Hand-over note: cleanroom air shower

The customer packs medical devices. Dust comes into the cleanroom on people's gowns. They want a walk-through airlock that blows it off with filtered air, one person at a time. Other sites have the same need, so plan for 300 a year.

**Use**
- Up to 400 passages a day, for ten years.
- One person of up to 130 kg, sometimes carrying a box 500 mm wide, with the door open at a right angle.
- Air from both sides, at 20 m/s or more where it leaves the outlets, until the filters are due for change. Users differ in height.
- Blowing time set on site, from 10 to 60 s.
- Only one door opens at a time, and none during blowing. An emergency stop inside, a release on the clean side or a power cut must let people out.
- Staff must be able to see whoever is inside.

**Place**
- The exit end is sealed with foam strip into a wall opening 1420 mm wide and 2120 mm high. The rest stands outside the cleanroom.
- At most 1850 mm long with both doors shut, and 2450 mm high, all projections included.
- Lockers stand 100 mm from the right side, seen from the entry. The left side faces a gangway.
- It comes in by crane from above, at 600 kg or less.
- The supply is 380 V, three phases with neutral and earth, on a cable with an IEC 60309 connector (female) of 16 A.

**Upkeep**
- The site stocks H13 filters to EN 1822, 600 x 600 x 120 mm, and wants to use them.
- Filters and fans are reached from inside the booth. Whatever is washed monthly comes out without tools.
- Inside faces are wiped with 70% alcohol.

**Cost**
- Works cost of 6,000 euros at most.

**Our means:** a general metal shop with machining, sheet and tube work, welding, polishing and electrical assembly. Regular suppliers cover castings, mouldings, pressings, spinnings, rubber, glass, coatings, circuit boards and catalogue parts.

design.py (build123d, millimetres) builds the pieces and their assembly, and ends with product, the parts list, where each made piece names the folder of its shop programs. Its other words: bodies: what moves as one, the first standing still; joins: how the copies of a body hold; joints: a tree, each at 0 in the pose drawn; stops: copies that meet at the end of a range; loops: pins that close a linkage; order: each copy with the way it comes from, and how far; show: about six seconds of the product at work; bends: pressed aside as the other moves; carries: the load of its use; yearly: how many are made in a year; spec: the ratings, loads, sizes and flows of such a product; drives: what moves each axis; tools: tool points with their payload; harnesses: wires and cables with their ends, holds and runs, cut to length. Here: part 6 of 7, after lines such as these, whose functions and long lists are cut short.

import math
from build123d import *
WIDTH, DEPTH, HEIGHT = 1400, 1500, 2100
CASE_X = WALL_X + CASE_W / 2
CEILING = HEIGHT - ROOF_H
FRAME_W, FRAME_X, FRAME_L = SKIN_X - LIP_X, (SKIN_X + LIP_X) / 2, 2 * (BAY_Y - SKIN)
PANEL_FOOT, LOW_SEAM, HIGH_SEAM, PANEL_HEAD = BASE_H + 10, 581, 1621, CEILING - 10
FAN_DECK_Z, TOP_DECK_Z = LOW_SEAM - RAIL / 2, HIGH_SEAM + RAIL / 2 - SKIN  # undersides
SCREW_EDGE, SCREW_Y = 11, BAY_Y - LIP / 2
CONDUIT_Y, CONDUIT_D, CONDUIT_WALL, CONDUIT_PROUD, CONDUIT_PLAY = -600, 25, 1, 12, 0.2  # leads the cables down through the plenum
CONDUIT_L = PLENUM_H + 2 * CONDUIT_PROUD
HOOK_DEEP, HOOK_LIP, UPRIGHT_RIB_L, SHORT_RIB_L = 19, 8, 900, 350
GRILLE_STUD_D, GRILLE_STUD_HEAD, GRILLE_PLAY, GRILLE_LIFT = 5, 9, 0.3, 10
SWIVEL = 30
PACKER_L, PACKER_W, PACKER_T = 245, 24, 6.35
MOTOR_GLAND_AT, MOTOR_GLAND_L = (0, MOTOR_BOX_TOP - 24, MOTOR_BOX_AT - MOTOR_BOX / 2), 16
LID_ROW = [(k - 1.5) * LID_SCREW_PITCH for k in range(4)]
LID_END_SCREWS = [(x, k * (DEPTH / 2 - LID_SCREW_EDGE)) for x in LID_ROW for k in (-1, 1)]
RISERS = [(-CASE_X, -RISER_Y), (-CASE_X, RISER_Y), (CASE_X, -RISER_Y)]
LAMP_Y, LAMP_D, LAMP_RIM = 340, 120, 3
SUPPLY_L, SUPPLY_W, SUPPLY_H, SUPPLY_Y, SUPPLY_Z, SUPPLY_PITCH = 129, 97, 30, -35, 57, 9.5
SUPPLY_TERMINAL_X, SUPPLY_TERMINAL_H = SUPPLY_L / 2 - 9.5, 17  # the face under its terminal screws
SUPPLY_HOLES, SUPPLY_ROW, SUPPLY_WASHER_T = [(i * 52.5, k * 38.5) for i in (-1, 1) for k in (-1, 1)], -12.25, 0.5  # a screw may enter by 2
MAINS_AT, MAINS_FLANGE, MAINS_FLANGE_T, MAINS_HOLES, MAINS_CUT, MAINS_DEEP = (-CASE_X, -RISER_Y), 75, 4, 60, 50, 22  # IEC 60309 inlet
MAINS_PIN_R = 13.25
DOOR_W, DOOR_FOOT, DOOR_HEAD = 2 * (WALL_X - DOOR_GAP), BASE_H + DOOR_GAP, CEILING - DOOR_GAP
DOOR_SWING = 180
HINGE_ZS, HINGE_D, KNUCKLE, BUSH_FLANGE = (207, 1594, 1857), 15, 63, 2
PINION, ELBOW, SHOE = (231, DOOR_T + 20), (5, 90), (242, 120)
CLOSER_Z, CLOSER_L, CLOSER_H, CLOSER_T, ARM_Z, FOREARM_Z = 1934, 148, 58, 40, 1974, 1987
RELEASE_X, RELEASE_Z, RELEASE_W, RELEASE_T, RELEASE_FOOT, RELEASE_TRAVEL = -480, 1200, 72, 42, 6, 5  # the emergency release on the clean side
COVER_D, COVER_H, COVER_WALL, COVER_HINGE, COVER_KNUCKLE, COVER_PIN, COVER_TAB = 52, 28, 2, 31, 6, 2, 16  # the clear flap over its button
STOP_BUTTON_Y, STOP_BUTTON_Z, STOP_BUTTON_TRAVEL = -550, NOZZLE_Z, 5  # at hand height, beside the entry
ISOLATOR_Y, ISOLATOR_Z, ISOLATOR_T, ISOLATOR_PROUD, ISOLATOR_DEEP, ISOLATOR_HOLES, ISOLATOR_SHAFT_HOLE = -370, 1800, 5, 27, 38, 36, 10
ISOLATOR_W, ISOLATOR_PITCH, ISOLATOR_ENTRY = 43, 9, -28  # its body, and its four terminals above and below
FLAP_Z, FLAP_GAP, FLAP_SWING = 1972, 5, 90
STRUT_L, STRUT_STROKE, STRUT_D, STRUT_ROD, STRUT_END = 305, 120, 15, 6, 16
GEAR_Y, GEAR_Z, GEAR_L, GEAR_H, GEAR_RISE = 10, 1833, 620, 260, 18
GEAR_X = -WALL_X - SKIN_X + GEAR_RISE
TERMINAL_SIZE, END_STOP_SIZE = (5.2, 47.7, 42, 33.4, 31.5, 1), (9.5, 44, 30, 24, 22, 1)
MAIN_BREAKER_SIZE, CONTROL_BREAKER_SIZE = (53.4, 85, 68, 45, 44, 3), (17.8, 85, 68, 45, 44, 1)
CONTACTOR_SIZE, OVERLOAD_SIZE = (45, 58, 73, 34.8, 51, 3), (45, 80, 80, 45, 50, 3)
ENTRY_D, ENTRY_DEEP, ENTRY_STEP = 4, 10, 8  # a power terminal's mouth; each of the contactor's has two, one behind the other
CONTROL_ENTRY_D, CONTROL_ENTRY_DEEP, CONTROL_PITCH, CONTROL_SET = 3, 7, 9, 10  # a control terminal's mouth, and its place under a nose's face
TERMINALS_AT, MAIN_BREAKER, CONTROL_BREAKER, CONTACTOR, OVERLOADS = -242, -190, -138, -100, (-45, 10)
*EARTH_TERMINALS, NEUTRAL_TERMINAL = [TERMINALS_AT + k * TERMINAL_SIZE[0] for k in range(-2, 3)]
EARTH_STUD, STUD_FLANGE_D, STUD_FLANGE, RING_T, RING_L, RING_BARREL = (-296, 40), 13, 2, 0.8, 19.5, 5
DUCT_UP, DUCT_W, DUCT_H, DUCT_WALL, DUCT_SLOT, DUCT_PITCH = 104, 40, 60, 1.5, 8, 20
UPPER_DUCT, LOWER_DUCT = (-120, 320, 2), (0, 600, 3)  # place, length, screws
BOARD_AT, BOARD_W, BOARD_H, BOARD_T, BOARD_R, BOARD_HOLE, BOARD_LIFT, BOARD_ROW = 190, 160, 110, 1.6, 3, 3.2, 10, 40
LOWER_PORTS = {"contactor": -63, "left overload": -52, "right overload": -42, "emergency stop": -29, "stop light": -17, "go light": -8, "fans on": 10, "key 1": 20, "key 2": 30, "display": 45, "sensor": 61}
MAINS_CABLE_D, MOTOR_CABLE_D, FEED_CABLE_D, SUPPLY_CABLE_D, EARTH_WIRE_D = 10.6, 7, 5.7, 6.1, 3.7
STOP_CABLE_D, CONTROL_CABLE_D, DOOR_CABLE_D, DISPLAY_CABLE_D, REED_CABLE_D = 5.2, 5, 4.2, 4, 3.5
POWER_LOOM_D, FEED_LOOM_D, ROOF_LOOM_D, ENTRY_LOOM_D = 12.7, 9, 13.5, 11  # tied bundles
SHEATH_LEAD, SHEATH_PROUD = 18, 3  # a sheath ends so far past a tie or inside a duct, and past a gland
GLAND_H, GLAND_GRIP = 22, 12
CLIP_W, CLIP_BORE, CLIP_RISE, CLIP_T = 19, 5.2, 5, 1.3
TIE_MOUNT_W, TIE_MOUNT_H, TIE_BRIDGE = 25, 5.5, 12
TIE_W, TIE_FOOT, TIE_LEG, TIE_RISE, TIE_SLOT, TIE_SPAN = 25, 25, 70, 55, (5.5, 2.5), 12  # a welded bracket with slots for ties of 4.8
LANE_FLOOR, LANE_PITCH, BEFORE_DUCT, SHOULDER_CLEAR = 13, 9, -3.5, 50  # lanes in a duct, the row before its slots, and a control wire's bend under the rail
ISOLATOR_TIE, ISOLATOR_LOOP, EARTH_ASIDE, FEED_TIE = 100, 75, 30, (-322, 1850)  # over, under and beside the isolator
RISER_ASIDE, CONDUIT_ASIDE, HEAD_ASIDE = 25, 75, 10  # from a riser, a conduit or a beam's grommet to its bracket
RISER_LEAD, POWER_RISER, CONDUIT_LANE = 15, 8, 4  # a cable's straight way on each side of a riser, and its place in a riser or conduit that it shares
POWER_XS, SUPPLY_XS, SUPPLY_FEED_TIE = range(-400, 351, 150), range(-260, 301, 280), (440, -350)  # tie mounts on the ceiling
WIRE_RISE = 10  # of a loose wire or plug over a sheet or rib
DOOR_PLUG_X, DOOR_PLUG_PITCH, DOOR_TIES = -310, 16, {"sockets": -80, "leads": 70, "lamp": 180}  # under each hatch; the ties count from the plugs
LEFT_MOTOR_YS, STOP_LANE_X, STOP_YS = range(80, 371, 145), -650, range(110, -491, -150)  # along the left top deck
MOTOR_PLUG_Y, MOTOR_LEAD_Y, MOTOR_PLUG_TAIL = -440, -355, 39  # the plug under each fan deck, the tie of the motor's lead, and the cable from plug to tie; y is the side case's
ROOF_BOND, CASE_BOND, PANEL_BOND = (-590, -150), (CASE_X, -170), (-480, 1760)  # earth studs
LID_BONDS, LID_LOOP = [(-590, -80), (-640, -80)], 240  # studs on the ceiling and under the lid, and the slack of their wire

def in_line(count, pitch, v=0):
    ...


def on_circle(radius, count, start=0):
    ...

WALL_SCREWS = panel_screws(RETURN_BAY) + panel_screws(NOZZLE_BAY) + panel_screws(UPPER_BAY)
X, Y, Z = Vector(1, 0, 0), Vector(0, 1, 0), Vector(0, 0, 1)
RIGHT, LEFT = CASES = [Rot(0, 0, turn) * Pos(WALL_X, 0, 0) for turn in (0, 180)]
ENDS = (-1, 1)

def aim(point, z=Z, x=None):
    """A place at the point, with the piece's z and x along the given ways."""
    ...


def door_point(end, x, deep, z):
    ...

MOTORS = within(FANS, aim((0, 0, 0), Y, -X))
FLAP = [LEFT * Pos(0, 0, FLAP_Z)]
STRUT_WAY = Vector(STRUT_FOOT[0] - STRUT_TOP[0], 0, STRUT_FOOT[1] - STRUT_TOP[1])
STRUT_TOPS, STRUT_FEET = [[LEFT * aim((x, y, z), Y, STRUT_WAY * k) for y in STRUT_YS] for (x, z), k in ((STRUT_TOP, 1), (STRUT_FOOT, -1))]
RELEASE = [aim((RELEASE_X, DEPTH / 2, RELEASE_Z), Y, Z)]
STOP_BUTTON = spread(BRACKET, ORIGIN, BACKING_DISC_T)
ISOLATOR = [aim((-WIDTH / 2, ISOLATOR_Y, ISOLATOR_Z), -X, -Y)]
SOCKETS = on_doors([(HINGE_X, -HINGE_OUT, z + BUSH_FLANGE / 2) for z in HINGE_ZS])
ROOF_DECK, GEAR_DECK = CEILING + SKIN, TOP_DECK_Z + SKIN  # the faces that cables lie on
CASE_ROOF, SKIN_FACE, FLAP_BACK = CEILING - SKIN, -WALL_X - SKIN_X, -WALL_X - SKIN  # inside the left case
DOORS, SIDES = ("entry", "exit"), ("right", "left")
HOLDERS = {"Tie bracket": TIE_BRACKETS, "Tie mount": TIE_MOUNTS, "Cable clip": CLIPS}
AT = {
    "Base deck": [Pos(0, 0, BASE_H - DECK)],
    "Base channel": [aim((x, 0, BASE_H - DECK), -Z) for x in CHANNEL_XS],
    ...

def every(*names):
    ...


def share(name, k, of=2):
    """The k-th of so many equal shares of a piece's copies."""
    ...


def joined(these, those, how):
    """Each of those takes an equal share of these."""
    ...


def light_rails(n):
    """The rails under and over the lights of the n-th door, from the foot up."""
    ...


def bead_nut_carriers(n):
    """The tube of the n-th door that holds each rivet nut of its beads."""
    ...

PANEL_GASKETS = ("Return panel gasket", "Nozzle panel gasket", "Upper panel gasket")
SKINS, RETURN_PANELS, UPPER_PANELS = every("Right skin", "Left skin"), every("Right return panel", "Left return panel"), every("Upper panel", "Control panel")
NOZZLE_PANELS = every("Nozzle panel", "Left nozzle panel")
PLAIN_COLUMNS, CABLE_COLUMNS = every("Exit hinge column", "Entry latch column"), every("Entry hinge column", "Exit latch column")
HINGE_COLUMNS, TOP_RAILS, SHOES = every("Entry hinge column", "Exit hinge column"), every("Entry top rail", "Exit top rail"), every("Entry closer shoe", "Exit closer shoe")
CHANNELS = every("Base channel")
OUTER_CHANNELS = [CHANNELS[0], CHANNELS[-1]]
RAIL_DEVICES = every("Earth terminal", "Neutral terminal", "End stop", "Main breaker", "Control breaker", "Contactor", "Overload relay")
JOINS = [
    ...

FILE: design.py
    *joined("Hinge seal", "Piano hinge fixed leaf", "glue"),
    *joined(every("Piano hinge swinging leaf", "Strut rib"), "Control panel", "weld"),
    *joined("Strut foot", ["Top deck-2"], "weld"),
    *joined("Strut weld nut", every("Strut rib", "Strut foot"), "weld"),
    *joined("Upright rib", NOZZLE_PANELS, "weld"),
    *joined("Short rib", "Left nozzle panel", "weld"),
    *joined("Nozzle dish", NOZZLE_PANELS, "weld"),
    *[join for gasket in PANEL_GASKETS for join in joined(gasket, "Bulkhead", "glue")],
    *joined(every("Roof side", "Roof beam", "Lid bearer", "Head stop"), "Roof pan", "weld"),
    *joined("Lid clinch nut", "Roof lid", "press"),
    *joined("Roof clinch nut", len(LID_END_SCREWS) * every("Roof pan") + len(LID_ROW) * every("Roof side")[::-1], "press"),
    *joined("Beam tie", "Roof beam", "weld"),
    *joined(share("Case weld nut", 1), "Beam tie", "weld"),
    *joined("Eye cleat", "Roof beam", "weld"),
    *joined("Eye weld nut", "Eye cleat", "weld"),
    *joined("Conduit bush", "Cable conduit", "press"),
    *joined("Riser grommet", "Roof pan", "snap"),
    *joined("Beam grommet", "Roof beam", "snap"),
    *joined("Lamp clinch nut", "Roof pan", "press"),
    *joined("Head grommet", "Head stop", "snap"),
    *[join for k, deck in enumerate(("Fan deck", "Top deck")) for join in joined(every("Plenum seal")[k::2], deck, "glue")],
    *joined("Head backing", "Head stop", "weld"),
    *[join for rail in ("Bottom rail", "Middle rail", TOP_RAILS) for join in joined("Stile", rail, "weld")],
    *joined("Stile cap", "Stile", "weld"),
    *joined("Rail backing", TOP_RAILS, "weld"),
    *joined("Cross bead", [rail for n in (1, 2) for rail in light_rails(n)], "weld"),
    *joined("Upright bead", 2 * share("Stile", 0) + 2 * share("Stile", 1), "weld"),
    *joined("Bead nut", bead_nut_carriers(1) + bead_nut_carriers(2), "stake"),
    *joined("Warning sign", every("Pane")[1::2], "glue"),
    *joined("Pull sign", every("Pane")[1::2], "glue"),
    *joined("Door sweep", "Bottom rail", "glue"),
    *joined(every("Outer handle foot", "Inner handle foot"), "Handle", "weld"),
    *joined("Hinge pin", "Post flag", "weld"),
    *joined("Hinge socket", "Door flag", "weld"),
    *joined("Door flag", every("Stile")[1::2], "weld"),
    *joined("Hinge bush", "Hinge socket", "press"),
    *joined("Jamb stop", "Door seal", "glue"),
    *joined("Head stop", "Head seal", "glue"),
    *joined("Release clinch nut", "Exit latch column", "press"),
    *joined("Release bush", "Release conduit", "press"),
    *joined("Fascia", "Bezel", "glue"),
    *joined("Reflector", "Right return panel", "glue"),
    *joined("Gear plate", "Left skin", "weld"),
    *joined(every("Rail clinch nut", "Duct clinch nut", "Earth stud", "Board standoff"), "Gear plate", "press"),
    *joined(RAIL_DEVICES, "DIN rail", "snap"),
    *joined(every("Upper duct cover", "Lower duct cover"), every("Upper duct", "Lower duct"), "snap"),
    *joined(["Roof pan-1", "Top deck-1", "Control panel-1", "Roof pan-1", "Roof lid-1"], "Bonding stud", "weld"),  # by capacitor discharge
    *[join for piece, holders in HOLDERS.items() for join in joined(piece, [carrier for carrier, _ in holders.values()], "weld" if piece == "Tie bracket" else "glue")],
]


# ---------------------------------------------------------------- What moves

LEAF = ("Stile", "Stile cap", "Bottom rail", "Middle rail", "Rail backing", "Pane", "Glazing channel", "Warning sign", "Pull sign", "Door sweep", "Outer handle foot", "Inner handle foot")
LEAF_FITTINGS = ("Handle stud", "Handle screw", "Handle set screw", "Hinge socket", "Hinge bush", "Door flag", "Closer body", "Closer screw", "Armature shim", "Armature pad", "Lock armature", "Armature screw", "Reed magnet")
BEADING = ("Cross bead", "Upright bead", "Inner cross bead", "Left inner bead", "Right inner bead", "Bead nut", "Bead screw")
ROTOR = ("Motor shaft", "Wheel hub", "Wheel plate", "Wheel blade", "Wheel ring", "Wheel shroud", "Hub rivet", "Wheel washer", "Wheel lock washer", "Wheel screw")
BEZEL_FITTINGS = ("Bezel", "Bezel lock washer", "Bezel screw", "Fascia", "Display board", "Display screen", "Display spacer", "Display screw", "Touch key", "Touch key nut", "Stop light", "Go light", "Light nut")
FLAP_FITTINGS = ("Piano hinge swinging leaf", "Strut rib", "Sounder", "Sounder nut")
FLAP_SCREWS = [len(WALL_SCREWS) + n for n, (_, z) in enumerate(WALL_SCREWS, 1) if z == HIGH_SEAM + SCREW_EDGE]  # the panel screws that keep the control panel shut
UNSCREWED = 16 * 360


def door_copies(k):
    copies = [copy for name in LEAF + LEAF_FITTINGS + BEADING for copy in share(name, k)]
    copies += [copy for face in (0, 2) for copy in share("Handle", face + k, 4)]
    return copies + [TOP_RAILS[k]] + share("Reed screw", 2 + k, 4)


def fixed_to(carrier, *names):
    """The copies of these pieces that are joined to the carrier."""
    return [copy for copy in every(*names) if any({copy, carrier} == {a, b} for a, b, _ in JOINS)]


def flap_copies():
    copies = every("Control panel", *FLAP_FITTINGS, *BEZEL_FITTINGS) + fixed_to("Control panel-1", "Panel rib", "Bonding stud", *HOLDERS)
    return copies + share("Strut weld nut", 0) + share("Strut screw", 0) + ["Earth ring terminal-4", "Earth lock washer-4", "Earth nut-4"]


def axis_of(place, sense=1):
    return {"at": list(place.position), "axis": [round(v, 6) for v in place.z_axis.direction * sense]}


BODIES = {
    "cabinet": ["Base deck-1"],
    **{f"{door} door": door_copies(k) for k, door in enumerate(DOORS)},
    **{f"{door} closer {link}": share(f"Closer {link}", k) for k, door in enumerate(DOORS) for link in ("arm", "forearm")},
    **{f"{side} fan": [copy for name in ROTOR for copy in share(name, k)] for k, side in enumerate(SIDES)},
    **{f"nozzle {k + 1}": [ball] for k, ball in enumerate(every("Nozzle ball"))},
    "emergency stop": every("Emergency stop head"),
    "isolator": every("Isolator knob"),
    "door release": every("Door release button"),
    "release cover": every("Door release cover"),
    "control panel": flap_copies(),
    **{f"panel screw {n}": [f"Panel screw-{n}"] for n in FLAP_SCREWS},
    **{f"gas spring {part} {n}": [f"Gas spring {part}-{n}"] for n in (1, 2) for part in ("tube", "rod")},
}

JOINTS = [
    *[
        joint
        for k, (door, e) in enumerate(zip(DOORS, ENDS))
        for joint in (
            # A hand holds the door open, and the spring inside the bought closer shuts it
            {"name": f"{door} door", "type": "hinge", "on": "cabinet", "moves": f"{door} door", **axis_of(SOCKETS[3 * k], -e), "range": [0, DOOR_SWING], "holds_by": "hand"},
            {"name": f"{door} closer pinion", "type": "hinge", "on": f"{door} door", "moves": f"{door} closer arm", **axis_of(AT["Closer arm"][k], -e)},
            {"name": f"{door} closer elbow", "type": "hinge", "on": f"{door} closer arm", "moves": f"{door} closer forearm", **axis_of(Pos(door_point(e, *ELBOW, FOREARM_Z)), -e)},
        )
    ],
    *[{"name": f"{side} fan", "type": "hinge", "on": "cabinet", "moves": f"{side} fan", **axis_of(place, -1)} for side, place in zip(SIDES, MOTORS)],
    *[
        {"name": f"nozzle {n}", "type": "ball", "on": "cabinet", "moves": f"nozzle {n}", **axis_of(place), "range": [-SWIVEL, SWIVEL], "holds_by": [f"Nozzle O-ring-{n}", f"Nozzle ball-{n}"]}
        for n, place in enumerate(AT["Nozzle ball"], 1)
    ],
    *[
        {"name": f"panel screw {n}", "type": "screw", "on": "cabinet", "moves": f"panel screw {n}", **axis_of(AT["Panel screw"][n - 1]), "pitch": 0.8, "range": [0, UNSCREWED], "comes_out": True}
        for n in FLAP_SCREWS
    ],
    {"name": "control panel", "type": "hinge", "on": "cabinet", "moves": "control panel", "at": list(FLAP[0].position), "axis": list(-Y), "range": [0, FLAP_SWING]}
    | {"after": {f"panel screw {n}": UNSCREWED for n in FLAP_SCREWS}, "holds_by": ["Gas spring tube-1", "Gas spring rod-1"]},
    *[
        joint
        for n, top in enumerate(STRUT_TOPS, 1)
        for joint in (
            {"name": f"gas spring eye {n}", "type": "hinge", "on": "control panel", "moves": f"gas spring tube {n}", **axis_of(top)},
            {"name": f"gas spring {n}", "type": "slide", "on": f"gas spring tube {n}", "moves": f"gas spring rod {n}", "at": list(top.position), "axis": list(top.x_axis.direction)}
            | {"range": [STRUT_L - STRUT_WAY.length - stroke for stroke in (STRUT_STROKE, 0)]},
        )
    ],
    {"name": "release cover", "type": "hinge", "on": "cabinet", "moves": "release cover", **axis_of(RELEASE[0] * aim((COVER_HINGE, 0, RELEASE_T + COVER_KNUCKLE / 2), Y)), "range": [0, 90], "holds_by": "hand"},
    {"name": "door release", "type": "slide", "on": "cabinet", "moves": "door release", **axis_of(AT["Door release button"][0], -1), "range": [0, RELEASE_TRAVEL]}
    | {"after": {"release cover": 90}, "holds_by": every("Door release box", "Door release button")},
    {"name": "emergency stop", "type": "slide", "on": "cabinet", "moves": "emergency stop", **axis_of(STOP_BUTTON[0], -1), "range": [0, STOP_BUTTON_TRAVEL], "holds_by": every("Emergency stop body", "Emergency stop head")},
    {"name": "isolator", "type": "hinge", "on": "cabinet", "moves": "isolator", **axis_of(ISOLATOR[0], -1), "range": [0, 60], "holds_by": every("Isolator switch", "Isolator knob")},
]


# ---------------------------------------------------------------- Order of assembly


def put(copies, *moves):
    """A step; the moves lead from the copies' place outward."""
    step = {"put": every(copies) if isinstance(copies, str) else copies}
    if len(moves) == 1:
        return {**step, "from": list(moves[0].normalized()), "travel": moves[0].length}
    return {**step, "path": [list(move) for move in moves]} if moves else step


def built_aside(name, steps, *moves, **more):
    return [{"group": name, "steps": steps}, {**put([f"@{name}"], *moves), **more}]


LEAVE = Y * -(DEPTH + 100)  # out of the booth by the entry


def with_weld_nut(bracket, *moves):
    """A gas spring's bracket."""
    return built_aside(f"{bracket.lower()} with its nut", [put([bracket]), put(fixed_to(bracket, "Strut weld nut"), Y * -30)], *moves)


def opened(copies, way):
    return {"aside": {copy: list(way) for copy in copies}}


def base_steps():
    steps = [put("Base deck"), put(share("Case weld nut", 0), Z * -60), put(CHANNELS[1:-1], Z * -60)]
    for k, side in enumerate(SIDES[::-1]):
        steps += built_aside(f"{side} base channel", [put(OUTER_CHANNELS[k : k + 1]), put(share("Anchor sleeve", k), Z * 60)], Z * -60)
    return steps


def case_steps(k):
    side, out, along = SIDES[k], X * (1 - 2 * k), Y * (1 - 2 * k)

    def deck_steps(name):
        deck = f"{name}-{k + 1}"
        welded = [put([copy], Z * (60 if name == "Top deck" else -60)) for copy in fixed_to(deck, "Case cleat", "Bonding stud", "Tie bracket")]
        welded += [step for foot in fixed_to(deck, "Strut foot") for step in with_weld_nut(foot, Z * 60)]
        return built_aside(f"{side} {name.lower()}", [put([deck]), *welded], along * -1400) if welded else [put([deck], along * -1400)]

    def with_fittings(copy, way):
        nuts = [put([nut], way * -150) for nut in fixed_to(copy, "Release clinch nut")]
        return built_aside(copy.lower()[:-2], [put([copy]), put(fixed_to(copy, "Jamb clinch nut", "Hinge backing"), out * 80, way * -150), *nuts], way * 150)

    seat = [put(share("Filter seat", k)), put(share("Seat rib", k), out * 120), put(share("Filter shelf", k) + share("Filter guide", k), out * -40)]
    for name, yoke in zip(("lower", "upper"), share("Seat yoke", k)):
        seat += built_aside(f"{side} {name} yoke", [put([yoke]), put(fixed_to(yoke, "Seat clinch nut"), out * 40)], out * 120)
    skin, bracket, conduit = [put("Right skin", out * 80)], [], []
    if side == "left":
        bracket, conduit = [put("Button bracket", along * -100)], [put("Release conduit", along * -60)]
        plate = [put("Gear plate"), put(every("Rail clinch nut", "Duct clinch nut", "Earth stud", "Board standoff"), out * 50)]
        skin = built_aside("left skin", [put("Left skin"), *built_aside("gear plate", plate, out * -60), put(fixed_to("Left skin-1", "Tie bracket"), out * -60)], out * 100)
    bearers = [step for n in (2 * k, 2 * k + 1) for step in built_aside(f"fan bearer {n + 1}", [put(share("Fan bearer", n, 4)), put(share("Bearer clinch nut", n, 4), Z * -40)], Z * 80)]
    return [
        put(share("Case floor", k)),
        *bearers,
        put(share("Bulkhead", k), along * 100),
        *bracket,
        *deck_steps("Fan deck"),
        *deck_steps("Top deck"),
        put(share("Cable conduit", k), Z * (CONDUIT_L + 50)),
        *deck_steps("Case top"),
        put(share("Cable bulkhead", k), along * -100),
        *conduit,
        *built_aside(f"{side} filter seat", seat, out * 220),
        put(share("Skin stiffener", k), out * 80),
        *with_fittings(PLAIN_COLUMNS[k], along),
        *with_fittings(CABLE_COLUMNS[k], -along),
        *skin,
        put(share("Panel rivet nut", k) + (every("Bracket rivet nut") if bracket else []), out * -40),
        *[{**put(share(seal, k)), "in_place": "poured"} for seal in ("Plenum seal", "Seat seal", "Lap seal")],
        *[put([bush], way * 30, out * -200) for bush, way in zip(share("Conduit bush", k), (-Z, Z))],
    ]


def roof_steps():
    def with_nut(channel):
        face = Z if channel in every("Beam tie") else -Z
        return built_aside(f"{channel.lower()} with its nut", [put([channel]), put(fixed_to(channel, "Eye weld nut", "Case weld nut"), face * 40)], Z * -100)

    steps = [put("Roof pan"), put(fixed_to("Roof pan-1", "Roof clinch nut"), Z * -20, X * WIDTH), put(fixed_to("Roof pan-1", "Lamp clinch nut", "Lid bearer", "Bonding stud"), Z * 100)]
    for side, copy, out in zip(SIDES, every("Roof side"), (X, -X)):
        steps += built_aside(f"{side} roof side", [put([copy]), put(fixed_to(copy, "Roof clinch nut"), Z * -20, out * -40)], out * 60)
    for k, door in enumerate(DOORS):
        cleats = [step for channel in fixed_to(f"Roof beam-{k + 1}", "Eye cleat", "Beam tie") for step in with_nut(channel)]
        steps += built_aside(f"{door} roof beam", [put(share("Roof beam", k)), *cleats, put(fixed_to(f"Roof beam-{k + 1}", "Tie bracket"), Y * 40 * ENDS[k])], Z * 100)
        steps += built_aside(f"{door} head stop", [put(share("Head stop", k)), put(share("Head backing", k), X * 820)], Z * -40)
    for k, side in enumerate((-1, 1)):
        steps += [put(every("Beam grommet")[k::2], Y * 30 * side, Z * 80), put(every("Head grommet")[k::2], Z * 100 * side)]
    return steps + [put("Riser grommet", Z * 100)]


def fan_steps(k):
    inward, along = X * (2 * k - 1), Y * (1 - 2 * k)

    def own(*names):
        return [copy for name in names for copy in share(name, k)]

    wheel = [put(own("Wheel plate")), put(own("Wheel hub"), along * -40), put(own("Hub rivet"), along * 40), put(own("Wheel blade"), along * 40)]
    wheel += [put(own("Wheel ring"), along * 80), put(own("Wheel shroud"), along * 20)]
    fan = [
        put(own("Motor plate")),
        put(own("Fan scroll"), along * 50),
        *built_aside(f"{SIDES[k]} inlet plate", [put(own("Inlet plate")), put(own("Inlet stud"), along * -30)], along * 50),
        put(own("Outlet flange"), Z * 30),
        put(own("Motor housing", "Motor cowl", "Motor shaft"), along * -200),
        put(own("Motor lock washer"), along * 220),
        put(own("Motor screw"), along * 220),
        *built_aside(f"{SIDES[k]} fan wheel", wheel, along * 220),
        put(own("Wheel washer"), along * 220),
        put(own("Wheel lock washer"), along * 220),
        put(own("Wheel screw"), along * 220),
        put(own("Inlet ring"), along * 80),
        put(own("Inlet guard"), along * 80),
        put(own("Inlet ring nut"), along * 80),
        put(own("Outlet gasket"), Z * 30),
    ]
    mounts = [put(list(parts), Z * 40, inward * 400, LEAVE) for parts in zip(own("Mount stud plate"), own("Mount rubber"), own("Mount tapped plate"))]
    screws = [put(own(name), Z * 30, inward * 400, LEAVE) for name in ("Mount lock washer", "Mount screw")]
    return [*mounts, *built_aside(f"{SIDES[k]} fan", fan, Z * -PACKER_T, inward * 450, LEAVE), put(own("Fan packer"), inward * 450, LEAVE), *screws]


def filter_steps(k):
    inward = X * (2 * k - 1)
    hepa = [f"HEPA filter {part}-{k + 1}" for part in ("frame", "media", "gasket")]
    sets = [share("Clamp rod", k), share("Rod lock nut", k), hepa, share("Clamp bar", k), share("Clamp washer", k), share("Clamp nut", k)]
    return [put(copies, inward * 350, LEAVE) for copies in sets]


def earth_steps(n, *moves):
    return [put([f"Earth {part}-{n}"], *moves) for part in ("ring terminal", "lock washer", "nut")]


def stop_button_steps():
    """Its nut and contacts go in behind the bracket from above, while the nozzle panel is off."""
    steps = [put(fixed_to("Bulkhead-2", "Cable clip"), Y * 60, X * 300, LEAVE)]
    for gland, nut, inward in zip(every("Blanking plug", "Deck gland"), every("Deck gland nut"), (-X, X)):
        steps += [put([gland], Z * 40, Z.cross(inward) * 60, inward * 300, LEAVE), put([nut], Z * -120, Z.cross(inward) * 60, inward * 300, LEAVE)]
    steps += [put("Emergency stop disc", X * 100, LEAVE), put(every("Emergency stop body", "Emergency stop head"), X * 100, LEAVE)]
    return steps + [put(f"Emergency stop {part}", X * -15, Z * 100, X * 300, LEAVE) for part in ("nut", "contacts")]


def gear_steps():
    """All that the wires are laid to or held by. The ducts stay open."""
    inside = ["DIN rail", "Rail lock washer", "Rail screw", *[[device] for device in RAIL_DEVICES], "Control board", "Board screw", "Isolator switch"]
    inside += ["Lower duct", "Duct screw", fixed_to("Left skin-1", "Tie mount", "Cable clip")]
    return [
        *[put(fixed_to(f"Top deck-{k + 1}", "Tie mount", "Cable clip"), Z * 80, X * (1000 * k - 500), LEAVE) for k in (0, 1)],
        put(fixed_to("Case top-2", "Tie mount"), Z * -80, X * 400, LEAVE),
        put(fixed_to("Roof pan-1", "Tie mount"), Z * 100),
        put(["Release bush-2"], Y * -60, X * 300, LEAVE),
        *stop_button_steps(),
        *earth_steps(1, X * 450, LEAVE),
        *earth_steps(2, Z * 100),
        *earth_steps(3, Z * 40, X * -300, LEAVE),
        *earth_steps(5, Z * 100),
        put(["Upper duct-1", *fixed_to("Gear plate-1", "Tie mount", "Cable clip")], X * 60, Z * -30, X * 390, LEAVE),
        *[put(copies, X * 450, LEAVE) for copies in inside],
        put(every("Isolator plate", "Isolator knob"), X * -40),
        put("Isolator screw", X * -60),
        *[put([body, diffuser], Z * -100, LEAVE) for body, diffuser in zip(every("Lamp body"), every("Lamp diffuser"))],
        put("Lamp screw", Z * -100, LEAVE),
    ]


def closing_steps():
    """The lid goes on once the roof is wired, and the ducts are shut once the inlet's cable is in."""
    lid = [put("Roof lid"), put(fixed_to("Roof lid-1", "Bonding stud", "Lid clinch nut"), Z * -40), put("Supply gland", Z * 40), put("Gland nut", Z * -30), *earth_steps(6, Z * -40)]
    supply = [put("Supply bracket"), put("Power supply", X * -60), put("Supply washer", X * 40), put("Supply screw", X * 40)]
    return [
        *built_aside("roof lid", lid, Z * 60),
        put(every("Lid screw", "Eye bolt", "Mains inlet"), Z * 60),
        put("Mains inlet screw", Z * 80),
        *built_aside("power supply", supply, Z * 80),
        put("Supply cover", Z * 140),
        put("Housing screw", Z * 140),
        put("Roof hatch", Z * 140),
        put("Hatch screw", Z * 140),
        put(every("Upper duct cover", "Lower duct cover"), X * 20, Z * -30, X * 550, LEAVE),
    ]


def control_panel_steps():
    """The panel is built up on the bench, and screwed to the case by its hinge strip."""
    steps = [put("Control panel"), put(fixed_to("Control panel-1", "Panel rib", "Bonding stud", "Tie bracket"), X * -30)]
    steps += [step for rib in every("Strut rib") for step in with_weld_nut(rib, X * -40)]
    steps += [put(every("Piano hinge fixed leaf", "Piano hinge swinging leaf"), X * -40), put("Hinge strip", X * 30), put("Hinge seal", X * -40)]
    steps += [*earth_steps(4, X * -40), put("Sounder", X * 60), put("Sounder nut", X * -60)]
    steps += [put("Bezel", X * 30), put("Bezel lock washer", X * -30), put("Bezel screw", X * -30), put("Fascia", X * 30)]
    steps += [put("Display spacer", X * -30), put(every("Display board", "Display screen"), X * -30), put("Display screw", X * -30)]
    steps += [put(every("Touch key", "Stop light", "Go light"), X * 50), put(every("Touch key nut", "Light nut"), X * -40)]
    steps += [put(list(strut), X * -60) for strut in zip(every("Gas spring tube"), every("Gas spring rod"))] + [put(share("Strut screw", 0), Y * -25, X * -80)]
    steps += [put(fixed_to("Control panel-1", "Tie mount"), X * -40)]
    return [*built_aside("control panel", steps, X * 300, Z * -20, LEAVE), put(share("Strut screw", 1), Y * -25, X * 150, LEAVE) | opened(flap_copies(), X * 300)]


def panel_steps(k):
    side, out = SIDES[k], X * (1 - 2 * k)

    def ribbed(panel):
        return [put([panel]), put(fixed_to(panel, "Hanging rib", "Panel rib", "Upright rib", "Prefilter rail"), out * 30)]

    low = [*ribbed(RETURN_PANELS[k]), put(share("Prefilter stop", k), out * 30), put(share("Grille stud", k), out * -20)]
    low += [put("Beam sensor", out * -60), put("Sensor nut", out * 60)] if side == "left" else [put("Reflector", out * -20)]
    jets = [put([NOZZLE_PANELS[k]]), put(fixed_to(NOZZLE_PANELS[k], "Panel rib", "Upright rib", "Short rib"), out * 30), put(share("Panel stiffener", k), out * 30)]
    jets += [put(fixed_to(NOZZLE_PANELS[k], "Hanging rib"), out * 30), put(share("Nozzle dish", k), out * -40)]
    jets += [put(share(name, k), out * 100) for name in ("Nozzle O-ring", "Nozzle ball", "Nozzle socket")] + [put(share("Nozzle screw", k), out * -50)]
    hung = {"return": low, "nozzle": jets} | ({"upper": ribbed("Upper panel-1")} if side == "right" else {})
    steps = [put(share(gasket, k), out * -300, Z * (-20 if "Upper" in gasket else 20), LEAVE) for gasket in PANEL_GASKETS]
    steps += [put("Bracket gasket", out * -300, LEAVE)] if side == "left" else []
    for name, panel in hung.items():
        steps += built_aside(f"{side} {name} panel", panel, out * -10, Z * (HOOK_LIP + 1), out * -300, Z * (-30 if name == "upper" else 20), LEAVE)
    steps += [*control_panel_steps(), put("Bracket screw", out * -300, LEAVE)] if side == "left" else []
    return [
        *steps,
        put(share("Panel screw", k), out * -350, Z * -10, LEAVE),
        put(share("Prefilter frame", k) + share("Prefilter media", k), out * -300, LEAVE),
        put(share("Return grille", k), Z * GRILLE_LIFT, out * -300, LEAVE),
    ]

def doorway_steps():
    steps = []
    for k, way in enumerate((-X, X)):
        for n, door in enumerate(DOORS):
            stop = [put(share("Jamb stop", 2 * n + k, 4)), put(share("Jamb sleeve", 2 * k + n, 4), way * -30)]
            steps += built_aside(f"{door} {SIDES[k]} jamb stop", stop, way * 300, LEAVE)
        steps += [put(share("Jamb screw", k), way * 300, LEAVE)]
    for n in range(2 * len(HINGE_ZS)):
        outward = Y * ENDS[n // len(HINGE_ZS)]
        steps += built_aside(f"hinge pin {n + 1}", [put([f"Post flag-{n + 1}"]), put([f"Hinge pin-{n + 1}"], outward * 30)], outward * 80)
    for k, e in enumerate(ENDS):
        steps += [put(share("Hinge screw", k), X * -60, Y * e * 80), put(share("Head seal", k), Y * e * 80), put(share("Door seal", k), Y * e * 80)]
    return steps


def door_steps(k):
    door, inward = DOORS[k], Y * -ENDS[k]

    def own(*names):
        return [copy for name in names for copy in share(name, k)]

    def handle(face, foot, way):
        return built_aside(f"{door} {foot.lower()[:-5]}", [put(share("Handle", face + k, 4)), put(own(foot), way * -30)], way * 60)

    leaf = [put(TOP_RAILS[k : k + 1]), put(own("Rail backing"), X * 700), put(own("Stile")[:1], X * -50), put(own("Bottom rail", "Middle rail"), X * 700), put(own("Stile")[1:], X * 50)]
    leaf += [put(own("Stile cap")[::2], Z * -20), put(own("Stile cap")[1::2], Z * 20), put(own("Cross bead"), inward * -50), put(own("Upright bead"), inward * -50)]
    # Each socket is welded to its flag and reamed on the bench; a jig then holds the three in line while each flag is welded to the stile, round its slot and along its far edge
    for n, (flag, socket) in enumerate(zip(own("Door flag"), own("Hinge socket")), 1):
        leaf += built_aside(f"{door} hinge leaf {n}", [put([flag]), put([socket], inward * -30)], X * 30)
    leaf += [put(own("Hinge bush"), Z * -40), *glazing_steps(k), put(own("Door sweep"), Z * -20)]
    leaf += [*handle(0, "Outer handle foot", -inward), put(own("Handle stud"), inward * 60), put(own("Handle screw"), inward * 80)]
    leaf += [*handle(2, "Inner handle foot", inward), put(own("Handle set screw"), Z * -30, inward * 100)]
    leaf += [put(copies, inward * 120) for copies in (*[[shim] for shim in own("Armature shim")], own("Armature pad", "Reed magnet"), own("Lock armature"), own("Armature screw") + share("Reed screw", 2 + k, 4))]
    return built_aside(f"{door} door", leaf, Z * 40, inward * -200, turn={**axis_of(SOCKETS[3 * k], -ENDS[k]), "angle": 90})


def closer_steps(k):
    """Each is carried in by the other doorway."""
    inward = Y * -ENDS[k]
    closer = [f"Closer {part}-{k + 1}" for part in ("body", "arm", "forearm")]
    away, door = (Z * -300, inward * LEAVE.length), opened(door_copies(1), Y * DOOR_W) if DOORS[k] == "entry" else {}
    return [step | door for step in (put(closer, Z * -20, inward * 60, *away), put(share("Closer screw", k), inward * 60, *away), put(share("Closer pivot screw", k), *away))]


def glazing_steps(k):
    """From the booth's side, against the welded outer beads."""
    inward, ways = Y * ENDS[k] * -120, (Z, -Z, X, -X)
    lights = zip(("lower", "upper"), share("Pane", k), share("Glazing channel", k))
    steps = [put(share("Bead nut", 4 * k + n, 8), way * 30, inward) for n, way in enumerate(ways)]
    steps += [step for light, pane, channel in lights for step in built_aside(f"{DOORS[k]} {light} pane", [put([pane]), put([channel], inward)], inward)]
    steps += [put(share(bead, k), inward) for bead in ("Inner cross bead", "Left inner bead", "Right inner bead")]
    steps += [put(share("Bead screw", 4 * k + n, 8), way * 30, inward) for n, way in enumerate(ways)]
    return steps + [put(share("Warning sign", k) + share("Pull sign", k), -inward)]


ORDER = [
    *built_aside("base", base_steps()),
    *[step for k, side in enumerate(SIDES) for step in built_aside(f"{side} case", case_steps(k), X * (400 - 800 * k))],
    *built_aside("roof", roof_steps(), Z * 100),
    *[put(share(name, n, 4), Z * (60 if n < 2 else -60), X * (400 if n % 2 else -400), LEAVE) for n in range(4) for name in ("Case washer", "Case bolt")],
    {**put("Case seal"), "in_place": "poured"},
    *[step for k in (0, 1) for step in fan_steps(k)],
    *gear_steps(),
    *doorway_steps(),
    put(every("Lock magnet", "Reed switch"), Z * -100, LEAVE),
    put(every("Lock screw") + share("Reed screw", 0), Z * -100, LEAVE),
    *closing_steps(),
    *[step for k in (0, 1) for step in filter_steps(k) + panel_steps(k)],
    put(SHOES, Z * -100, LEAVE),
    put("Shoe screw", Z * -100, LEAVE),
    *[step for k in (1, 0) for step in door_steps(k) + closer_steps(k)],
    *[put(copies, Y * 100) for copies in (["Release bush-1"], every("Door release box", "Door release button", "Door release cover"), "Release screw")],
    put("Nameplate", Y * -100),
    put("Nameplate rivet", Y * -100),
]


# ---------------------------------------------------------------- Wiring


def in_frame(frame, *points):
    return [(frame * Pos(*point)).position for point in points]


def on_gear(across, up, out):
    return Vector(GEAR_X + out, GEAR_Y + across, GEAR_Z + up)


def plain(value):
    """With each vector as a list."""
    if isinstance(value, dict):
        return {key: plain(item) for key, item in value.items()}
    if isinstance(value, Vector):
        return [round(v, 3) + 0.0 for v in value]
    return [plain(item) for item in value] if isinstance(value, (list, tuple)) else value


def harness(name, after, ends, holds, runs, wires=(), cables=()):
    return plain({"name": name, "after": after, "ends": ends, "holds": holds, "runs": runs, "wires": wires, "cables": cables})


def located(copy, at, **ways):
    """A point and some ways of a piece, where its copy stands."""
    name, _, n = copy.rpartition("-")
    frame = AT[name][int(n) - 1]
    return {"at": in_frame(frame, at)[0], **{key: in_frame(frame, way)[0] - frame.position for key, way in ways.items()}}


def end(copy, by, at, out, row=X, **more):
    return {"on": copy, "by": by, **located(copy, at, out=out, row=row), **more}


def socket(ref):
    """Of the board. J1 takes a Phoenix MC plug of pitch 5.08, and J4, J5 and J16 take those of 3.5."""
    return {"board": "Control board-1", "ref": ref, "keyed": "a printed sleeve with the socket's legend"}


def lug(n, stud, **more):
    ring = f"Earth ring terminal-{n}"
    return {"on": stud, "drawn": ring, "by": "ring M6", **located(ring, (0, -RING_L, RING_BARREL / 2), out=-Y), **more}


def strip(at, along):
    return {"by": "strip", "at": at, "along": along}


def inline(by, at, out, mate, **more):
    return {"by": by, "at": at, "out": out, "row": Z.cross(Vector(abs(out.X), abs(out.Y))), "mates": mate, **more}


def terminals(copy, side, mouth=0, pole=None):
    """Ferrules in the power terminals on top of a rail device (1) or under it (-1), or in one pole's alone."""
    width, height, _, _, shoulder, poles = RAIL_SIZES[copy[:-2]]
    x = 0 if pole is None else in_line(poles, width / poles)[pole][0]
    return end(copy, "ferrule", (x, side * height / 2, shoulder / 2 - mouth * ENTRY_STEP), Y * side, pitch=width / poles)


def control_terminals(copy, x):
    _, _, depth, nose, _, _ = RAIL_SIZES[copy[:-2]]
    return end(copy, "ferrule", (x, -nose / 2, depth - CONTROL_SET), -Y, pitch=CONTROL_PITCH)


def isolator_terminals(side):
    return end("Isolator switch-1", "ferrule", (0, side * ISOLATOR_W / 2, ISOLATOR_ENTRY), Y * side, -X, pitch=ISOLATOR_PITCH)


def held(name, d=0, aside=0, upright=False, **more):
    """The hold of a bundle of this thickness at a holder. On a bracket it lies across the leg, or upright along it."""
    piece, holders = next(kind for kind in HOLDERS.items() if name in kind[1])
    copy = f"{piece}-{list(holders).index(name) + 1}"
    if piece == "Cable clip":
        return {"by": copy, **located(copy, (0, 0, CLIP_RISE), along=X), **more}
    if piece == "Tie mount":
        return {"tie": copy, **located(copy, (0, aside, TIE_MOUNT_H + d / 2), along=X), **more}
    return {"tie": copy, **located(copy, (-d / 2, aside, TIE_RISE), along=Z if upright else Y), **more}


def holds(d, *names, **more):
    return {name: held(name, d, **more) for name in names}


def series(stem):
    """The numbered holders along one lane."""
    return [name for holders in HOLDERS.values() for name in holders if name.rpartition(" ")[0] == stem and name[-1].isdigit()]


def gland(copy, **more):
    return {"by": copy, **located(copy, (0, 0, GLAND_GRIP), along=Z), **more}


def breakout(at, along):
    return {"at": at, "along": along}


def covered(cover, *via):
    return {"via": via, "cover": cover}


def straight(names, spots):
    """Along a row of holders."""
    return [part for name in names for part in (abs(spots.step), name)][1:]


def dressed(*way, **more):
    """Wires that are bent by hand at the points, so that their way gives their length."""
    via = [part for spot in way[:-1] for part in ((spot, 0) if isinstance(spot, str) else (spot,))]
    return {"via": [*via, way[-1]], "dressed": True, **more}


def ducted(side, *way):
    return dressed(*way) | {"in": "Upper duct-1" if side > 0 else "Lower duct-1"}


def lane(across, side, layer, row=0):
    """In the upper (1) or lower (-1) duct. Layers count from its floor, and rows from its middle away from the rail."""
    return on_gear(across, side * (DUCT_UP + row * LANE_PITCH), LANE_FLOOR + layer * LANE_PITCH)


def slot(across, side, layer, row=0):
    """From the rail's side through the nearest slot into a lane."""
    across = DUCT_PITCH * (across // DUCT_PITCH + 0.5)
    return [lane(across, side, layer, BEFORE_DUCT), lane(across, side, layer, row)]


def off_board(port, layer, row=0):
    """From a socket of the board's lower row into the lower duct."""
    across = BOARD_AT + LOWER_PORTS[port]
    return [on_gear(across, -BOARD_ROW, LANE_FLOOR + layer * LANE_PITCH), *slot(across, -1, layer, row)]


def up_riser(n, x=0, y=0):
    """Square through a riser's grommet, so far off its middle."""
    return [Vector(*RISERS[n], CEILING + k * RISER_LEAD) + Vector(x, y) for k in (-1, 0, 1)]


def down_conduit(k, x, start, stop, *turn):
    """From a bracket on the top deck to one under the fan deck, with the cable so far off the conduit's middle."""
    way = [(FRAME_X + x, CONDUIT_Y, z) for z in (GEAR_DECK + TIE_RISE, FAN_DECK_Z - TIE_RISE)]
    return dressed(start, *in_frame(CASES[k], *way), *turn, stop) | {"in": f"Cable conduit-{k + 1}"}


def cable(kind, d, start, stop, *cores):
    return {"kind": kind, "d": d, "from": start, "to": stop, "cores": cores}


def pair(nets, amps, pins=(1, 2), to=(1, 2)):
    return [(net, str(a), str(b), colour, amps) for net, a, b, colour in zip(nets, pins, to, ("red", "black"))]


def phases(prefix, start, stop, size, amps):
    return [(f"{prefix}{k}", f"{start}.{k}", f"{stop}.{k}", f"{size} mm2 {colour}", amps) for k, colour in enumerate(PHASES, 1)]


def earth_wire(start, stop):
    return ("PE", f"{start}.1", f"{stop}.1", f"2.5 mm2 {EARTH}", 0)


# A number in a run is the free length to its next hold or end
# Supplies
#   380 V, 3 phases, N, PE, 3.3 A: roof inlet of 16 A, isolator and main breaker D6 in 2.5 mm2; behind the breaker 1.5 mm2
#   230 V, 0.5 A: the contactor's line side, control breaker C4, 3 x 0.75 cable, power supply on the roof
#   24 V DC, 1.5 A of 4.5: power supply, 2 x 1 cable, control board with a 3 A fuse
#   5 V DC, 0.15 A: converter on the board, for its controller and the display
# Loads and inputs
#   Two fan motors in star, 1.4 A each: contactor, an overload relay each, 4 x 1 cable down a conduit, M12 power plug
#   Two lock magnets, 0.25 A each: board outputs fed through the emergency stop and the clean side's door release (a fire alarm's contact goes in series with it)
#   Contactor coil, 0.2 A: board output fed through the emergency stop and both overload contacts
#   Two lamps, 0.3 A each, the stop and go lights and the sounder: board outputs
#   Two reed switches and two keys at 5 V, the beam sensor, and the contactor's auxiliary contact at 24 V and 7.7 mA: board inputs
#   Display: I2C and 5 V
#   Emergency stop: its second contact leads the locks' feed to a board input, which so reads the door release too
#   Earth: inlet, four rail terminals; wires to studs on gear plate, roof, right case and control panel, and from the roof to its lid; a core to each motor and the supply
PHASES, EARTH = ("brown", "black", "grey"), "green-yellow"
MAINS_A, MOTOR_A, SUPPLY_A, BOARD_A = 3.3, 1.4, 0.5, 1.5
LAMP_A, LOCK_A, COIL_A, LIGHT_A, DISPLAY_A, INPUT_A = 0.3, 0.25, 0.2, 0.02, 0.08, 0.01
RAIL_SIZES = {"Earth terminal": TERMINAL_SIZE, "Neutral terminal": TERMINAL_SIZE, "Main breaker": MAIN_BREAKER_SIZE, "Control breaker": CONTROL_BREAKER_SIZE, "Contactor": CONTACTOR_SIZE, "Overload relay": OVERLOAD_SIZE}
UPPER_MOUTH, LOWER_MOUTH = UPPER_DUCT[0] - UPPER_DUCT[1] / 2, -LOWER_DUCT[1] / 2  # the ducts' open ends toward the entry
OVER_GLAND = GLAND_H + SHEATH_PROUD
GEAR_FITTED, HEADS_FITTED, PANEL_RAISED = "Lamp screw-1", "Lock screw-1", "Strut screw-3"


def mains_feed():
    """The only cable that stays live with the isolator off. It is wired to the inlet on the bench, and fed down through the lid."""
    order = ("PE", "L1", "L2", "L3", "N")  # IEC 60309-2: clockwise, seen from behind the inlet
    pins = {net: located("Mains inlet-1", (*spot, -MAINS_DEEP))["at"] for net, spot in zip(order, on_circle(MAINS_PIN_R, 5))}
    colours, amps = dict(zip(order, (EARTH, *PHASES, "blue"))), dict(zip(order, (0, *[MAINS_A] * 3, SUPPLY_A)))
    grips = holds(MAINS_CABLE_D, "mains riser", "over isolator")
    sheath = grips["over isolator"]["at"] - Z * SHEATH_LEAD
    ends = {
        "inlet": end("Mains inlet-1", "ferrule", (0, 0, -MAINS_DEEP), -Z, pins=pins),
        "sheath": strip(sheath, -Z),
        "isolator": isolator_terminals(1),
        "earth": terminals("Earth terminal-2", 1),
    }
    turn = sheath - Z * SHEATH_LEAD
    runs = [
        ["inlet", 155, up_riser(0)[1], "mains riser", 113, "over isolator", SHEATH_LEAD, "sheath", 65, "isolator"],
        dressed("sheath", turn, turn + Y * EARTH_ASIDE, Vector(turn.X, turn.Y + EARTH_ASIDE, GEAR_Z + DUCT_UP), lane(UPPER_MOUTH, 1, 1), *slot(EARTH_TERMINALS[1], 1, 1)[::-1], "earth"),
    ]
    wires = [(net, f"sheath.{net}", f"isolator.{k}" if k else "earth.1", f"2.5 mm2 {colours[net]}", amps[net]) for k, net in enumerate(order)]
    cores = [(net, net, net, colours[net], amps[net]) for net in order]
    return harness("Mains feed", "Mains inlet screw-1", ends, grips, runs, wires, [cable("5x2.5 cable", MAINS_CABLE_D, "inlet", "sheath", *cores)])


def breaker_feed():
    ends = {"isolator": isolator_terminals(-1), "breaker": terminals("Main breaker-1", 1), "neutral": terminals("Neutral terminal-1", 1)}
    tie, fork = held("breaker feed", FEED_LOOM_D), lane(UPPER_MOUTH + DUCT_PITCH, 1, 1, 1)
    under = [Vector(SKIN_FACE - ISOLATOR_ENTRY, y, ISOLATOR_Z - ISOLATOR_LOOP) for y in (ISOLATOR_Y, tie["at"].Y)]
    runs = [
        dressed("isolator", *under, "tie", Vector(fork.X, tie["at"].Y, fork.Z), "fork", cover="ties"),
        ducted(1, "fork", *slot(NEUTRAL_TERMINAL, 1, 1, 1)[::-1], "neutral"),
        ducted(1, "fork", *slot(MAIN_BREAKER, 1, 1, 1)[::-1], "breaker"),
    ]
    wires = [*phases("1L", "isolator", "breaker", 2.5, MAINS_A), ("1N", "isolator.4", "neutral.1", "2.5 mm2 blue", SUPPLY_A)]
    return harness("Breaker feed", GEAR_FITTED, ends, {"tie": tie, "fork": breakout(fork, Y)}, runs, wires)


def link(name, way, wires, **ends):
    """Wires from one device to another, through the slots of a duct."""
    start, stop = ends
    return harness(name, GEAR_FITTED, ends, {}, [dressed(start, *way, stop)], wires)


def rail_links():
    """The contactor is fed from below, so that only the control breaker's wire crosses between the ducts."""
    gap = (MAIN_BREAKER + CONTROL_BREAKER + (MAIN_BREAKER_SIZE[0] - CONTROL_BREAKER_SIZE[0]) / 2) / 2
    feed = [*slot(MAIN_BREAKER, -1, 2), *slot(CONTACTOR, -1, 2)[::-1]]
    tap = [*slot(CONTACTOR - DUCT_PITCH, -1, 1, -1), *slot(gap, -1, 1, -1)[::-1], on_gear(gap, 0, LANE_FLOOR + LANE_PITCH), *slot(gap, 1, 1), *slot(CONTROL_BREAKER, 1, 1)[::-1]]
    links = [
        link("Contactor feed", feed, phases("2L", "breaker", "contactor", 1.5, MAINS_A), breaker=terminals("Main breaker-1", -1), contactor=terminals("Contactor-1", -1)),
        link("Control feed", tap, phases("2L", "contactor", "breaker", 1.5, SUPPLY_A)[:1], contactor=terminals("Contactor-1", -1, 1, 0), breaker=terminals("Control breaker-1", 1)),
    ]
    for k, side in enumerate(SIDES[::-1]):
        way = [*slot(CONTACTOR - k * DUCT_PITCH, 1, 2 - k, k), *slot(OVERLOADS[k], 1, 2 - k, k)[::-1]]
        wires = phases("3L", "contactor", "overload", 1.5, MOTOR_A)
        links.append(link(f"{side.title()} overload feed", way, wires, contactor=terminals("Contactor-1", 1, k), overload=terminals(f"Overload relay-{k + 1}", 1)))
    return links


def earth_wires():
    plate = [lane(EARTH_STUD[0], 1, 0, -1), *slot(EARTH_TERMINALS[0], 1, 0, -1)[::-1]]
    tie, (below, above) = held("roof earth", EARTH_WIRE_D), slot(EARTH_TERMINALS[2], 1, 2)
    riser = [Vector(-CASE_X, tie["at"].Y, z) for z in (tie["at"].Z, ROOF_DECK + WIRE_RISE)]
    roof = dressed("terminal", below, Vector(above.X, above.Y, tie["at"].Z), "tie", *riser, Vector(ROOF_BOND[0], tie["at"].Y + RISER_ASIDE, riser[1].Z), "stud")
    loop = [Vector(x, y + LID_LOOP, ROOF_DECK + WIRE_RISE) for x, y in LID_BONDS]
    return [
        link("Plate earth", plate, [earth_wire("stud", "terminal")], stud=lug(1, "Earth stud-1"), terminal=terminals("Earth terminal-1", 1)),
        harness("Roof earth", GEAR_FITTED, {"terminal": terminals("Earth terminal-3", 1), "stud": lug(2, "Bonding stud-1")}, {"tie": tie}, [roof], [earth_wire("terminal", "stud")]),
        harness("Lid earth", GEAR_FITTED, {"roof": lug(5, "Bonding stud-4"), "lid": lug(6, "Bonding stud-5")}, {}, [["roof", 530, *loop, "lid"]], [earth_wire("roof", "lid")]),
    ]


def motor_cores(side):
    """M12 S-coded, IEC 61076-2-111: the phases on 1 to 3, and the leading earth contact."""
    return [(f"{side.upper()}_{phase}", str(k), str(k), colour, MOTOR_A) for k, (phase, colour) in enumerate(zip("UVW", PHASES), 1)] + [("PE", "4", "4", EARTH, 0)]


def motor_tails(side, sheath, earth):
    """A motor cable's cores, from the end of its sheath to the overload relay and an earth terminal."""
    return [(net, f"{sheath}.{pin}", f"{earth}.1" if net == "PE" else f"overload.{pin}", f"1 mm2 {colour}", amps) for net, pin, _, colour, amps in motor_cores(side)]


def motor_plug(k, way, mate, **more):
    at = in_frame(CASES[k], (FRAME_X, MOTOR_PLUG_Y, FAN_DECK_Z - TIE_RISE))[0]
    return inline("M12 power 4", at, Y * way * (1 - 2 * k), mate, **more)


def motor_lead(k):
    """The motor is ordered linked in star, with this lead on its studs and through its gland, so that its terminal box stays shut. The slack lets the fan move on its mounts."""
    side = SIDES[k]
    ends = {
        "motor": end(f"Motor housing-{k + 1}", "lead", Vector(MOTOR_GLAND_AT) - Z * MOTOR_GLAND_L, -Z),
        "plug": motor_plug(k, 1, ("Power loom", "Left motor cable")[k] + ".motor"),
    }
    cables = [cable("4x1 flex cable", MOTOR_CABLE_D, "motor", "plug", *motor_cores(side))]
    return harness(f"{side.title()} motor lead", GEAR_FITTED, ends, {"tie": held(f"{side} motor lead", MOTOR_CABLE_D)}, [["motor", 285, "tie", MOTOR_PLUG_TAIL, "plug"]], cables=cables)


def left_motor_cable():
    """It leaves the duct at once, and keeps to the middle of the deck, away from the signal wires."""
    before, sheath = slot(OVERLOADS[0], -1, 1, 1.5)
    ends = {
        "overload": terminals("Overload relay-1", -1),
        "earth": terminals("Earth terminal-4", -1),
        "sheath": strip(sheath, -Z),
        "motor": motor_plug(1, -1, "Left motor lead.plug", fitted_in_place=True),
    }
    deck = series("left motor")
    runs = [
        dressed("overload", before, "sheath"),
        ducted(-1, "earth", *slot(EARTH_TERMINALS[3], -1, 1), slot(OVERLOADS[0], -1, 1)[1], "sheath"),
        ["sheath", 198, *straight(deck, LEFT_MOTOR_YS), 165, "left conduit"],
        down_conduit(1, -CONDUIT_LANE, "left conduit", "left motor socket"),
        ["left motor socket", MOTOR_PLUG_TAIL, "motor"],
    ]
    wires = motor_tails("left", "sheath", "earth")
    grips = holds(MOTOR_CABLE_D, *deck, "left conduit", "left motor socket")
    return harness("Left motor cable", GEAR_FITTED, ends, grips, runs, wires, [cable("4x1 cable", MOTOR_CABLE_D, "sheath", "motor", *motor_cores("left"))])


def supply_fork(n):
    """At the power supply's n-th terminal; crimped on once the cable is through its gland."""
    spot = (SUPPLY_TERMINAL_X, SUPPLY_ROW + (4 - n) * SUPPLY_PITCH, SUPPLY_TERMINAL_H)
    return end("Power supply-1", "fork", spot, X, Z, fitted_in_place=True, after="@power supply")


def over_gland(n):
    return strip(**located(f"Supply gland-{n}", (0, 0, OVER_GLAND), along=Z))


def power_loom():
    """The right motor's cable, the right case's earth wire and the power supply's mains cable, tied together across the roof."""
    forks = {"L": 49, "N": 54, "PE": 65}
    ends = {
        "overload": terminals("Overload relay-2", -1),
        "breaker": terminals("Control breaker-1", -1),
        "neutral": terminals("Neutral terminal-1", -1),
        **{name: terminals(f"Earth terminal-{n}", -1) for n, name in enumerate(("case earth", "supply earth", "motor earth"), 1)},
        "motor sheath": strip(lane(LOWER_MOUTH + SHEATH_LEAD, -1, 1, 1), Y),
        "supply sheath": strip(lane(LOWER_MOUTH + SHEATH_LEAD, -1, 2), Y),
        "gland sheath": over_gland(1),
        **{name: supply_fork(n) for n, name in enumerate(forks, 1)},
        "stud": lug(3, "Bonding stud-2"),
        "motor": motor_plug(0, -1, "Right motor lead.plug", fitted_in_place=True),
    }
    roof = series("power")
    grips = holds(POWER_LOOM_D, "power duct", *roof) | holds(POWER_LOOM_D, "power riser", upright=True) | holds(MOTOR_CABLE_D + EARTH_WIRE_D, "right riser", upright=True)
    grips |= holds(MOTOR_CABLE_D, "right conduit", "right motor socket") | holds(EARTH_WIRE_D, "right earth") | holds(FEED_CABLE_D, "supply feed")
    grips["gland"] = gland("Supply gland-1", after="@roof lid")
    runs = [
        ducted(-1, "overload", *slot(OVERLOADS[1], -1, 0, 1), lane(MAIN_BREAKER, -1, 0, 1), "motor sheath"),
        ducted(-1, "motor earth", *slot(EARTH_TERMINALS[2], -1, 1, 1), "motor sheath"),
        ducted(-1, "breaker", *slot(CONTROL_BREAKER, -1, 3), lane(MAIN_BREAKER, -1, 3), "supply sheath"),
        dressed("neutral", *slot(NEUTRAL_TERMINAL, -1, 2), "supply sheath"),
        dressed("supply earth", *slot(EARTH_TERMINALS[1], -1, 2), "supply sheath"),
        dressed("case earth", *slot(EARTH_TERMINALS[0], -1, 0, -1), lane(LOWER_MOUTH, -1, 0, -1), "power duct"),
        ["motor sheath", 105, "power duct"],
        ["supply sheath", 100, "power duct"],
        covered("ties", "power duct", 312, grips["power riser"]["at"] - Z * TIE_LEG, "power riser", 228, *up_riser(0, POWER_RISER), *straight(roof, POWER_XS)),
        [roof[-1], 150, "supply feed", 150, "gland", OVER_GLAND - GLAND_GRIP, "gland sheath"],
        *[["gland sheath", length, name] for name, length in forks.items()],
        covered("ties", roof[-1], 292, *up_riser(2)[::-1], "right riser"),
        ["right riser", 355, "right earth"],
        dressed("right earth", "stud"),
        ["right riser", 405, "right conduit"],
        down_conduit(0, 0, "right conduit", "right motor socket"),
        ["right motor socket", MOTOR_PLUG_TAIL, "motor"],
    ]
    cores = [("4L1", "L", "L", "brown", SUPPLY_A), ("1N", "N", "N", "blue", SUPPLY_A), ("PE", "PE", "PE", EARTH, 0)]
    wires = [earth_wire("case earth", "stud"), *motor_tails("right", "motor sheath", "motor earth")]
    for (net, pin, _, colour, amps), start in zip(cores, ("breaker", "neutral", "supply earth")):
        wires += [(net, a, b, f"0.75 mm2 {colour}", amps) for a, b in ((f"{start}.1", f"supply sheath.{pin}"), (f"gland sheath.{pin}", f"{pin}.1"))]
    cables = [cable("4x1 cable", MOTOR_CABLE_D, "motor sheath", "motor", *motor_cores("right")), cable("3x0.75 cable", FEED_CABLE_D, "supply sheath", "gland sheath", *cores)]
    return harness("Power loom", GEAR_FITTED, ends, grips, runs, wires, cables)


def door_units(k):
    """Of each unit at a door: the board's socket, the plug on its lead and its pins, its nets and current, its cable, and its place beside the others."""
    door = DOORS[k].upper()
    return {
        "lamp": (f"J{2 + k}", "JST SM 2", (1, 2), ("+24V", f"{door}_LAMP_LOW"), LAMP_A, ("2x0.25 cable", DOOR_CABLE_D), -1),
        "switch": (f"J{9 + k}", "JST SM 3", (1, 3), (f"{door}_SHUT_IN", "GND"), INPUT_A, ("2x0.14 cable", REED_CABLE_D), 0),
        "lock": (f"J{4 + k}", "Micro-Fit 2", (1, 2), ("LOCKS", f"{door}_LOCK_LOW"), LOCK_A, ("2x0.25 cable", DOOR_CABLE_D), 1),
    }


def door_plug(k, unit, out, mate, **more):
    _, by, *_, aside = door_units(k)[unit]
    return inline(by, Vector(DOOR_PLUG_X, ENDS[k] * (LAMP_Y + DOOR_PLUG_PITCH * aside), ROOF_DECK + WIRE_RISE), out, mate, **more)
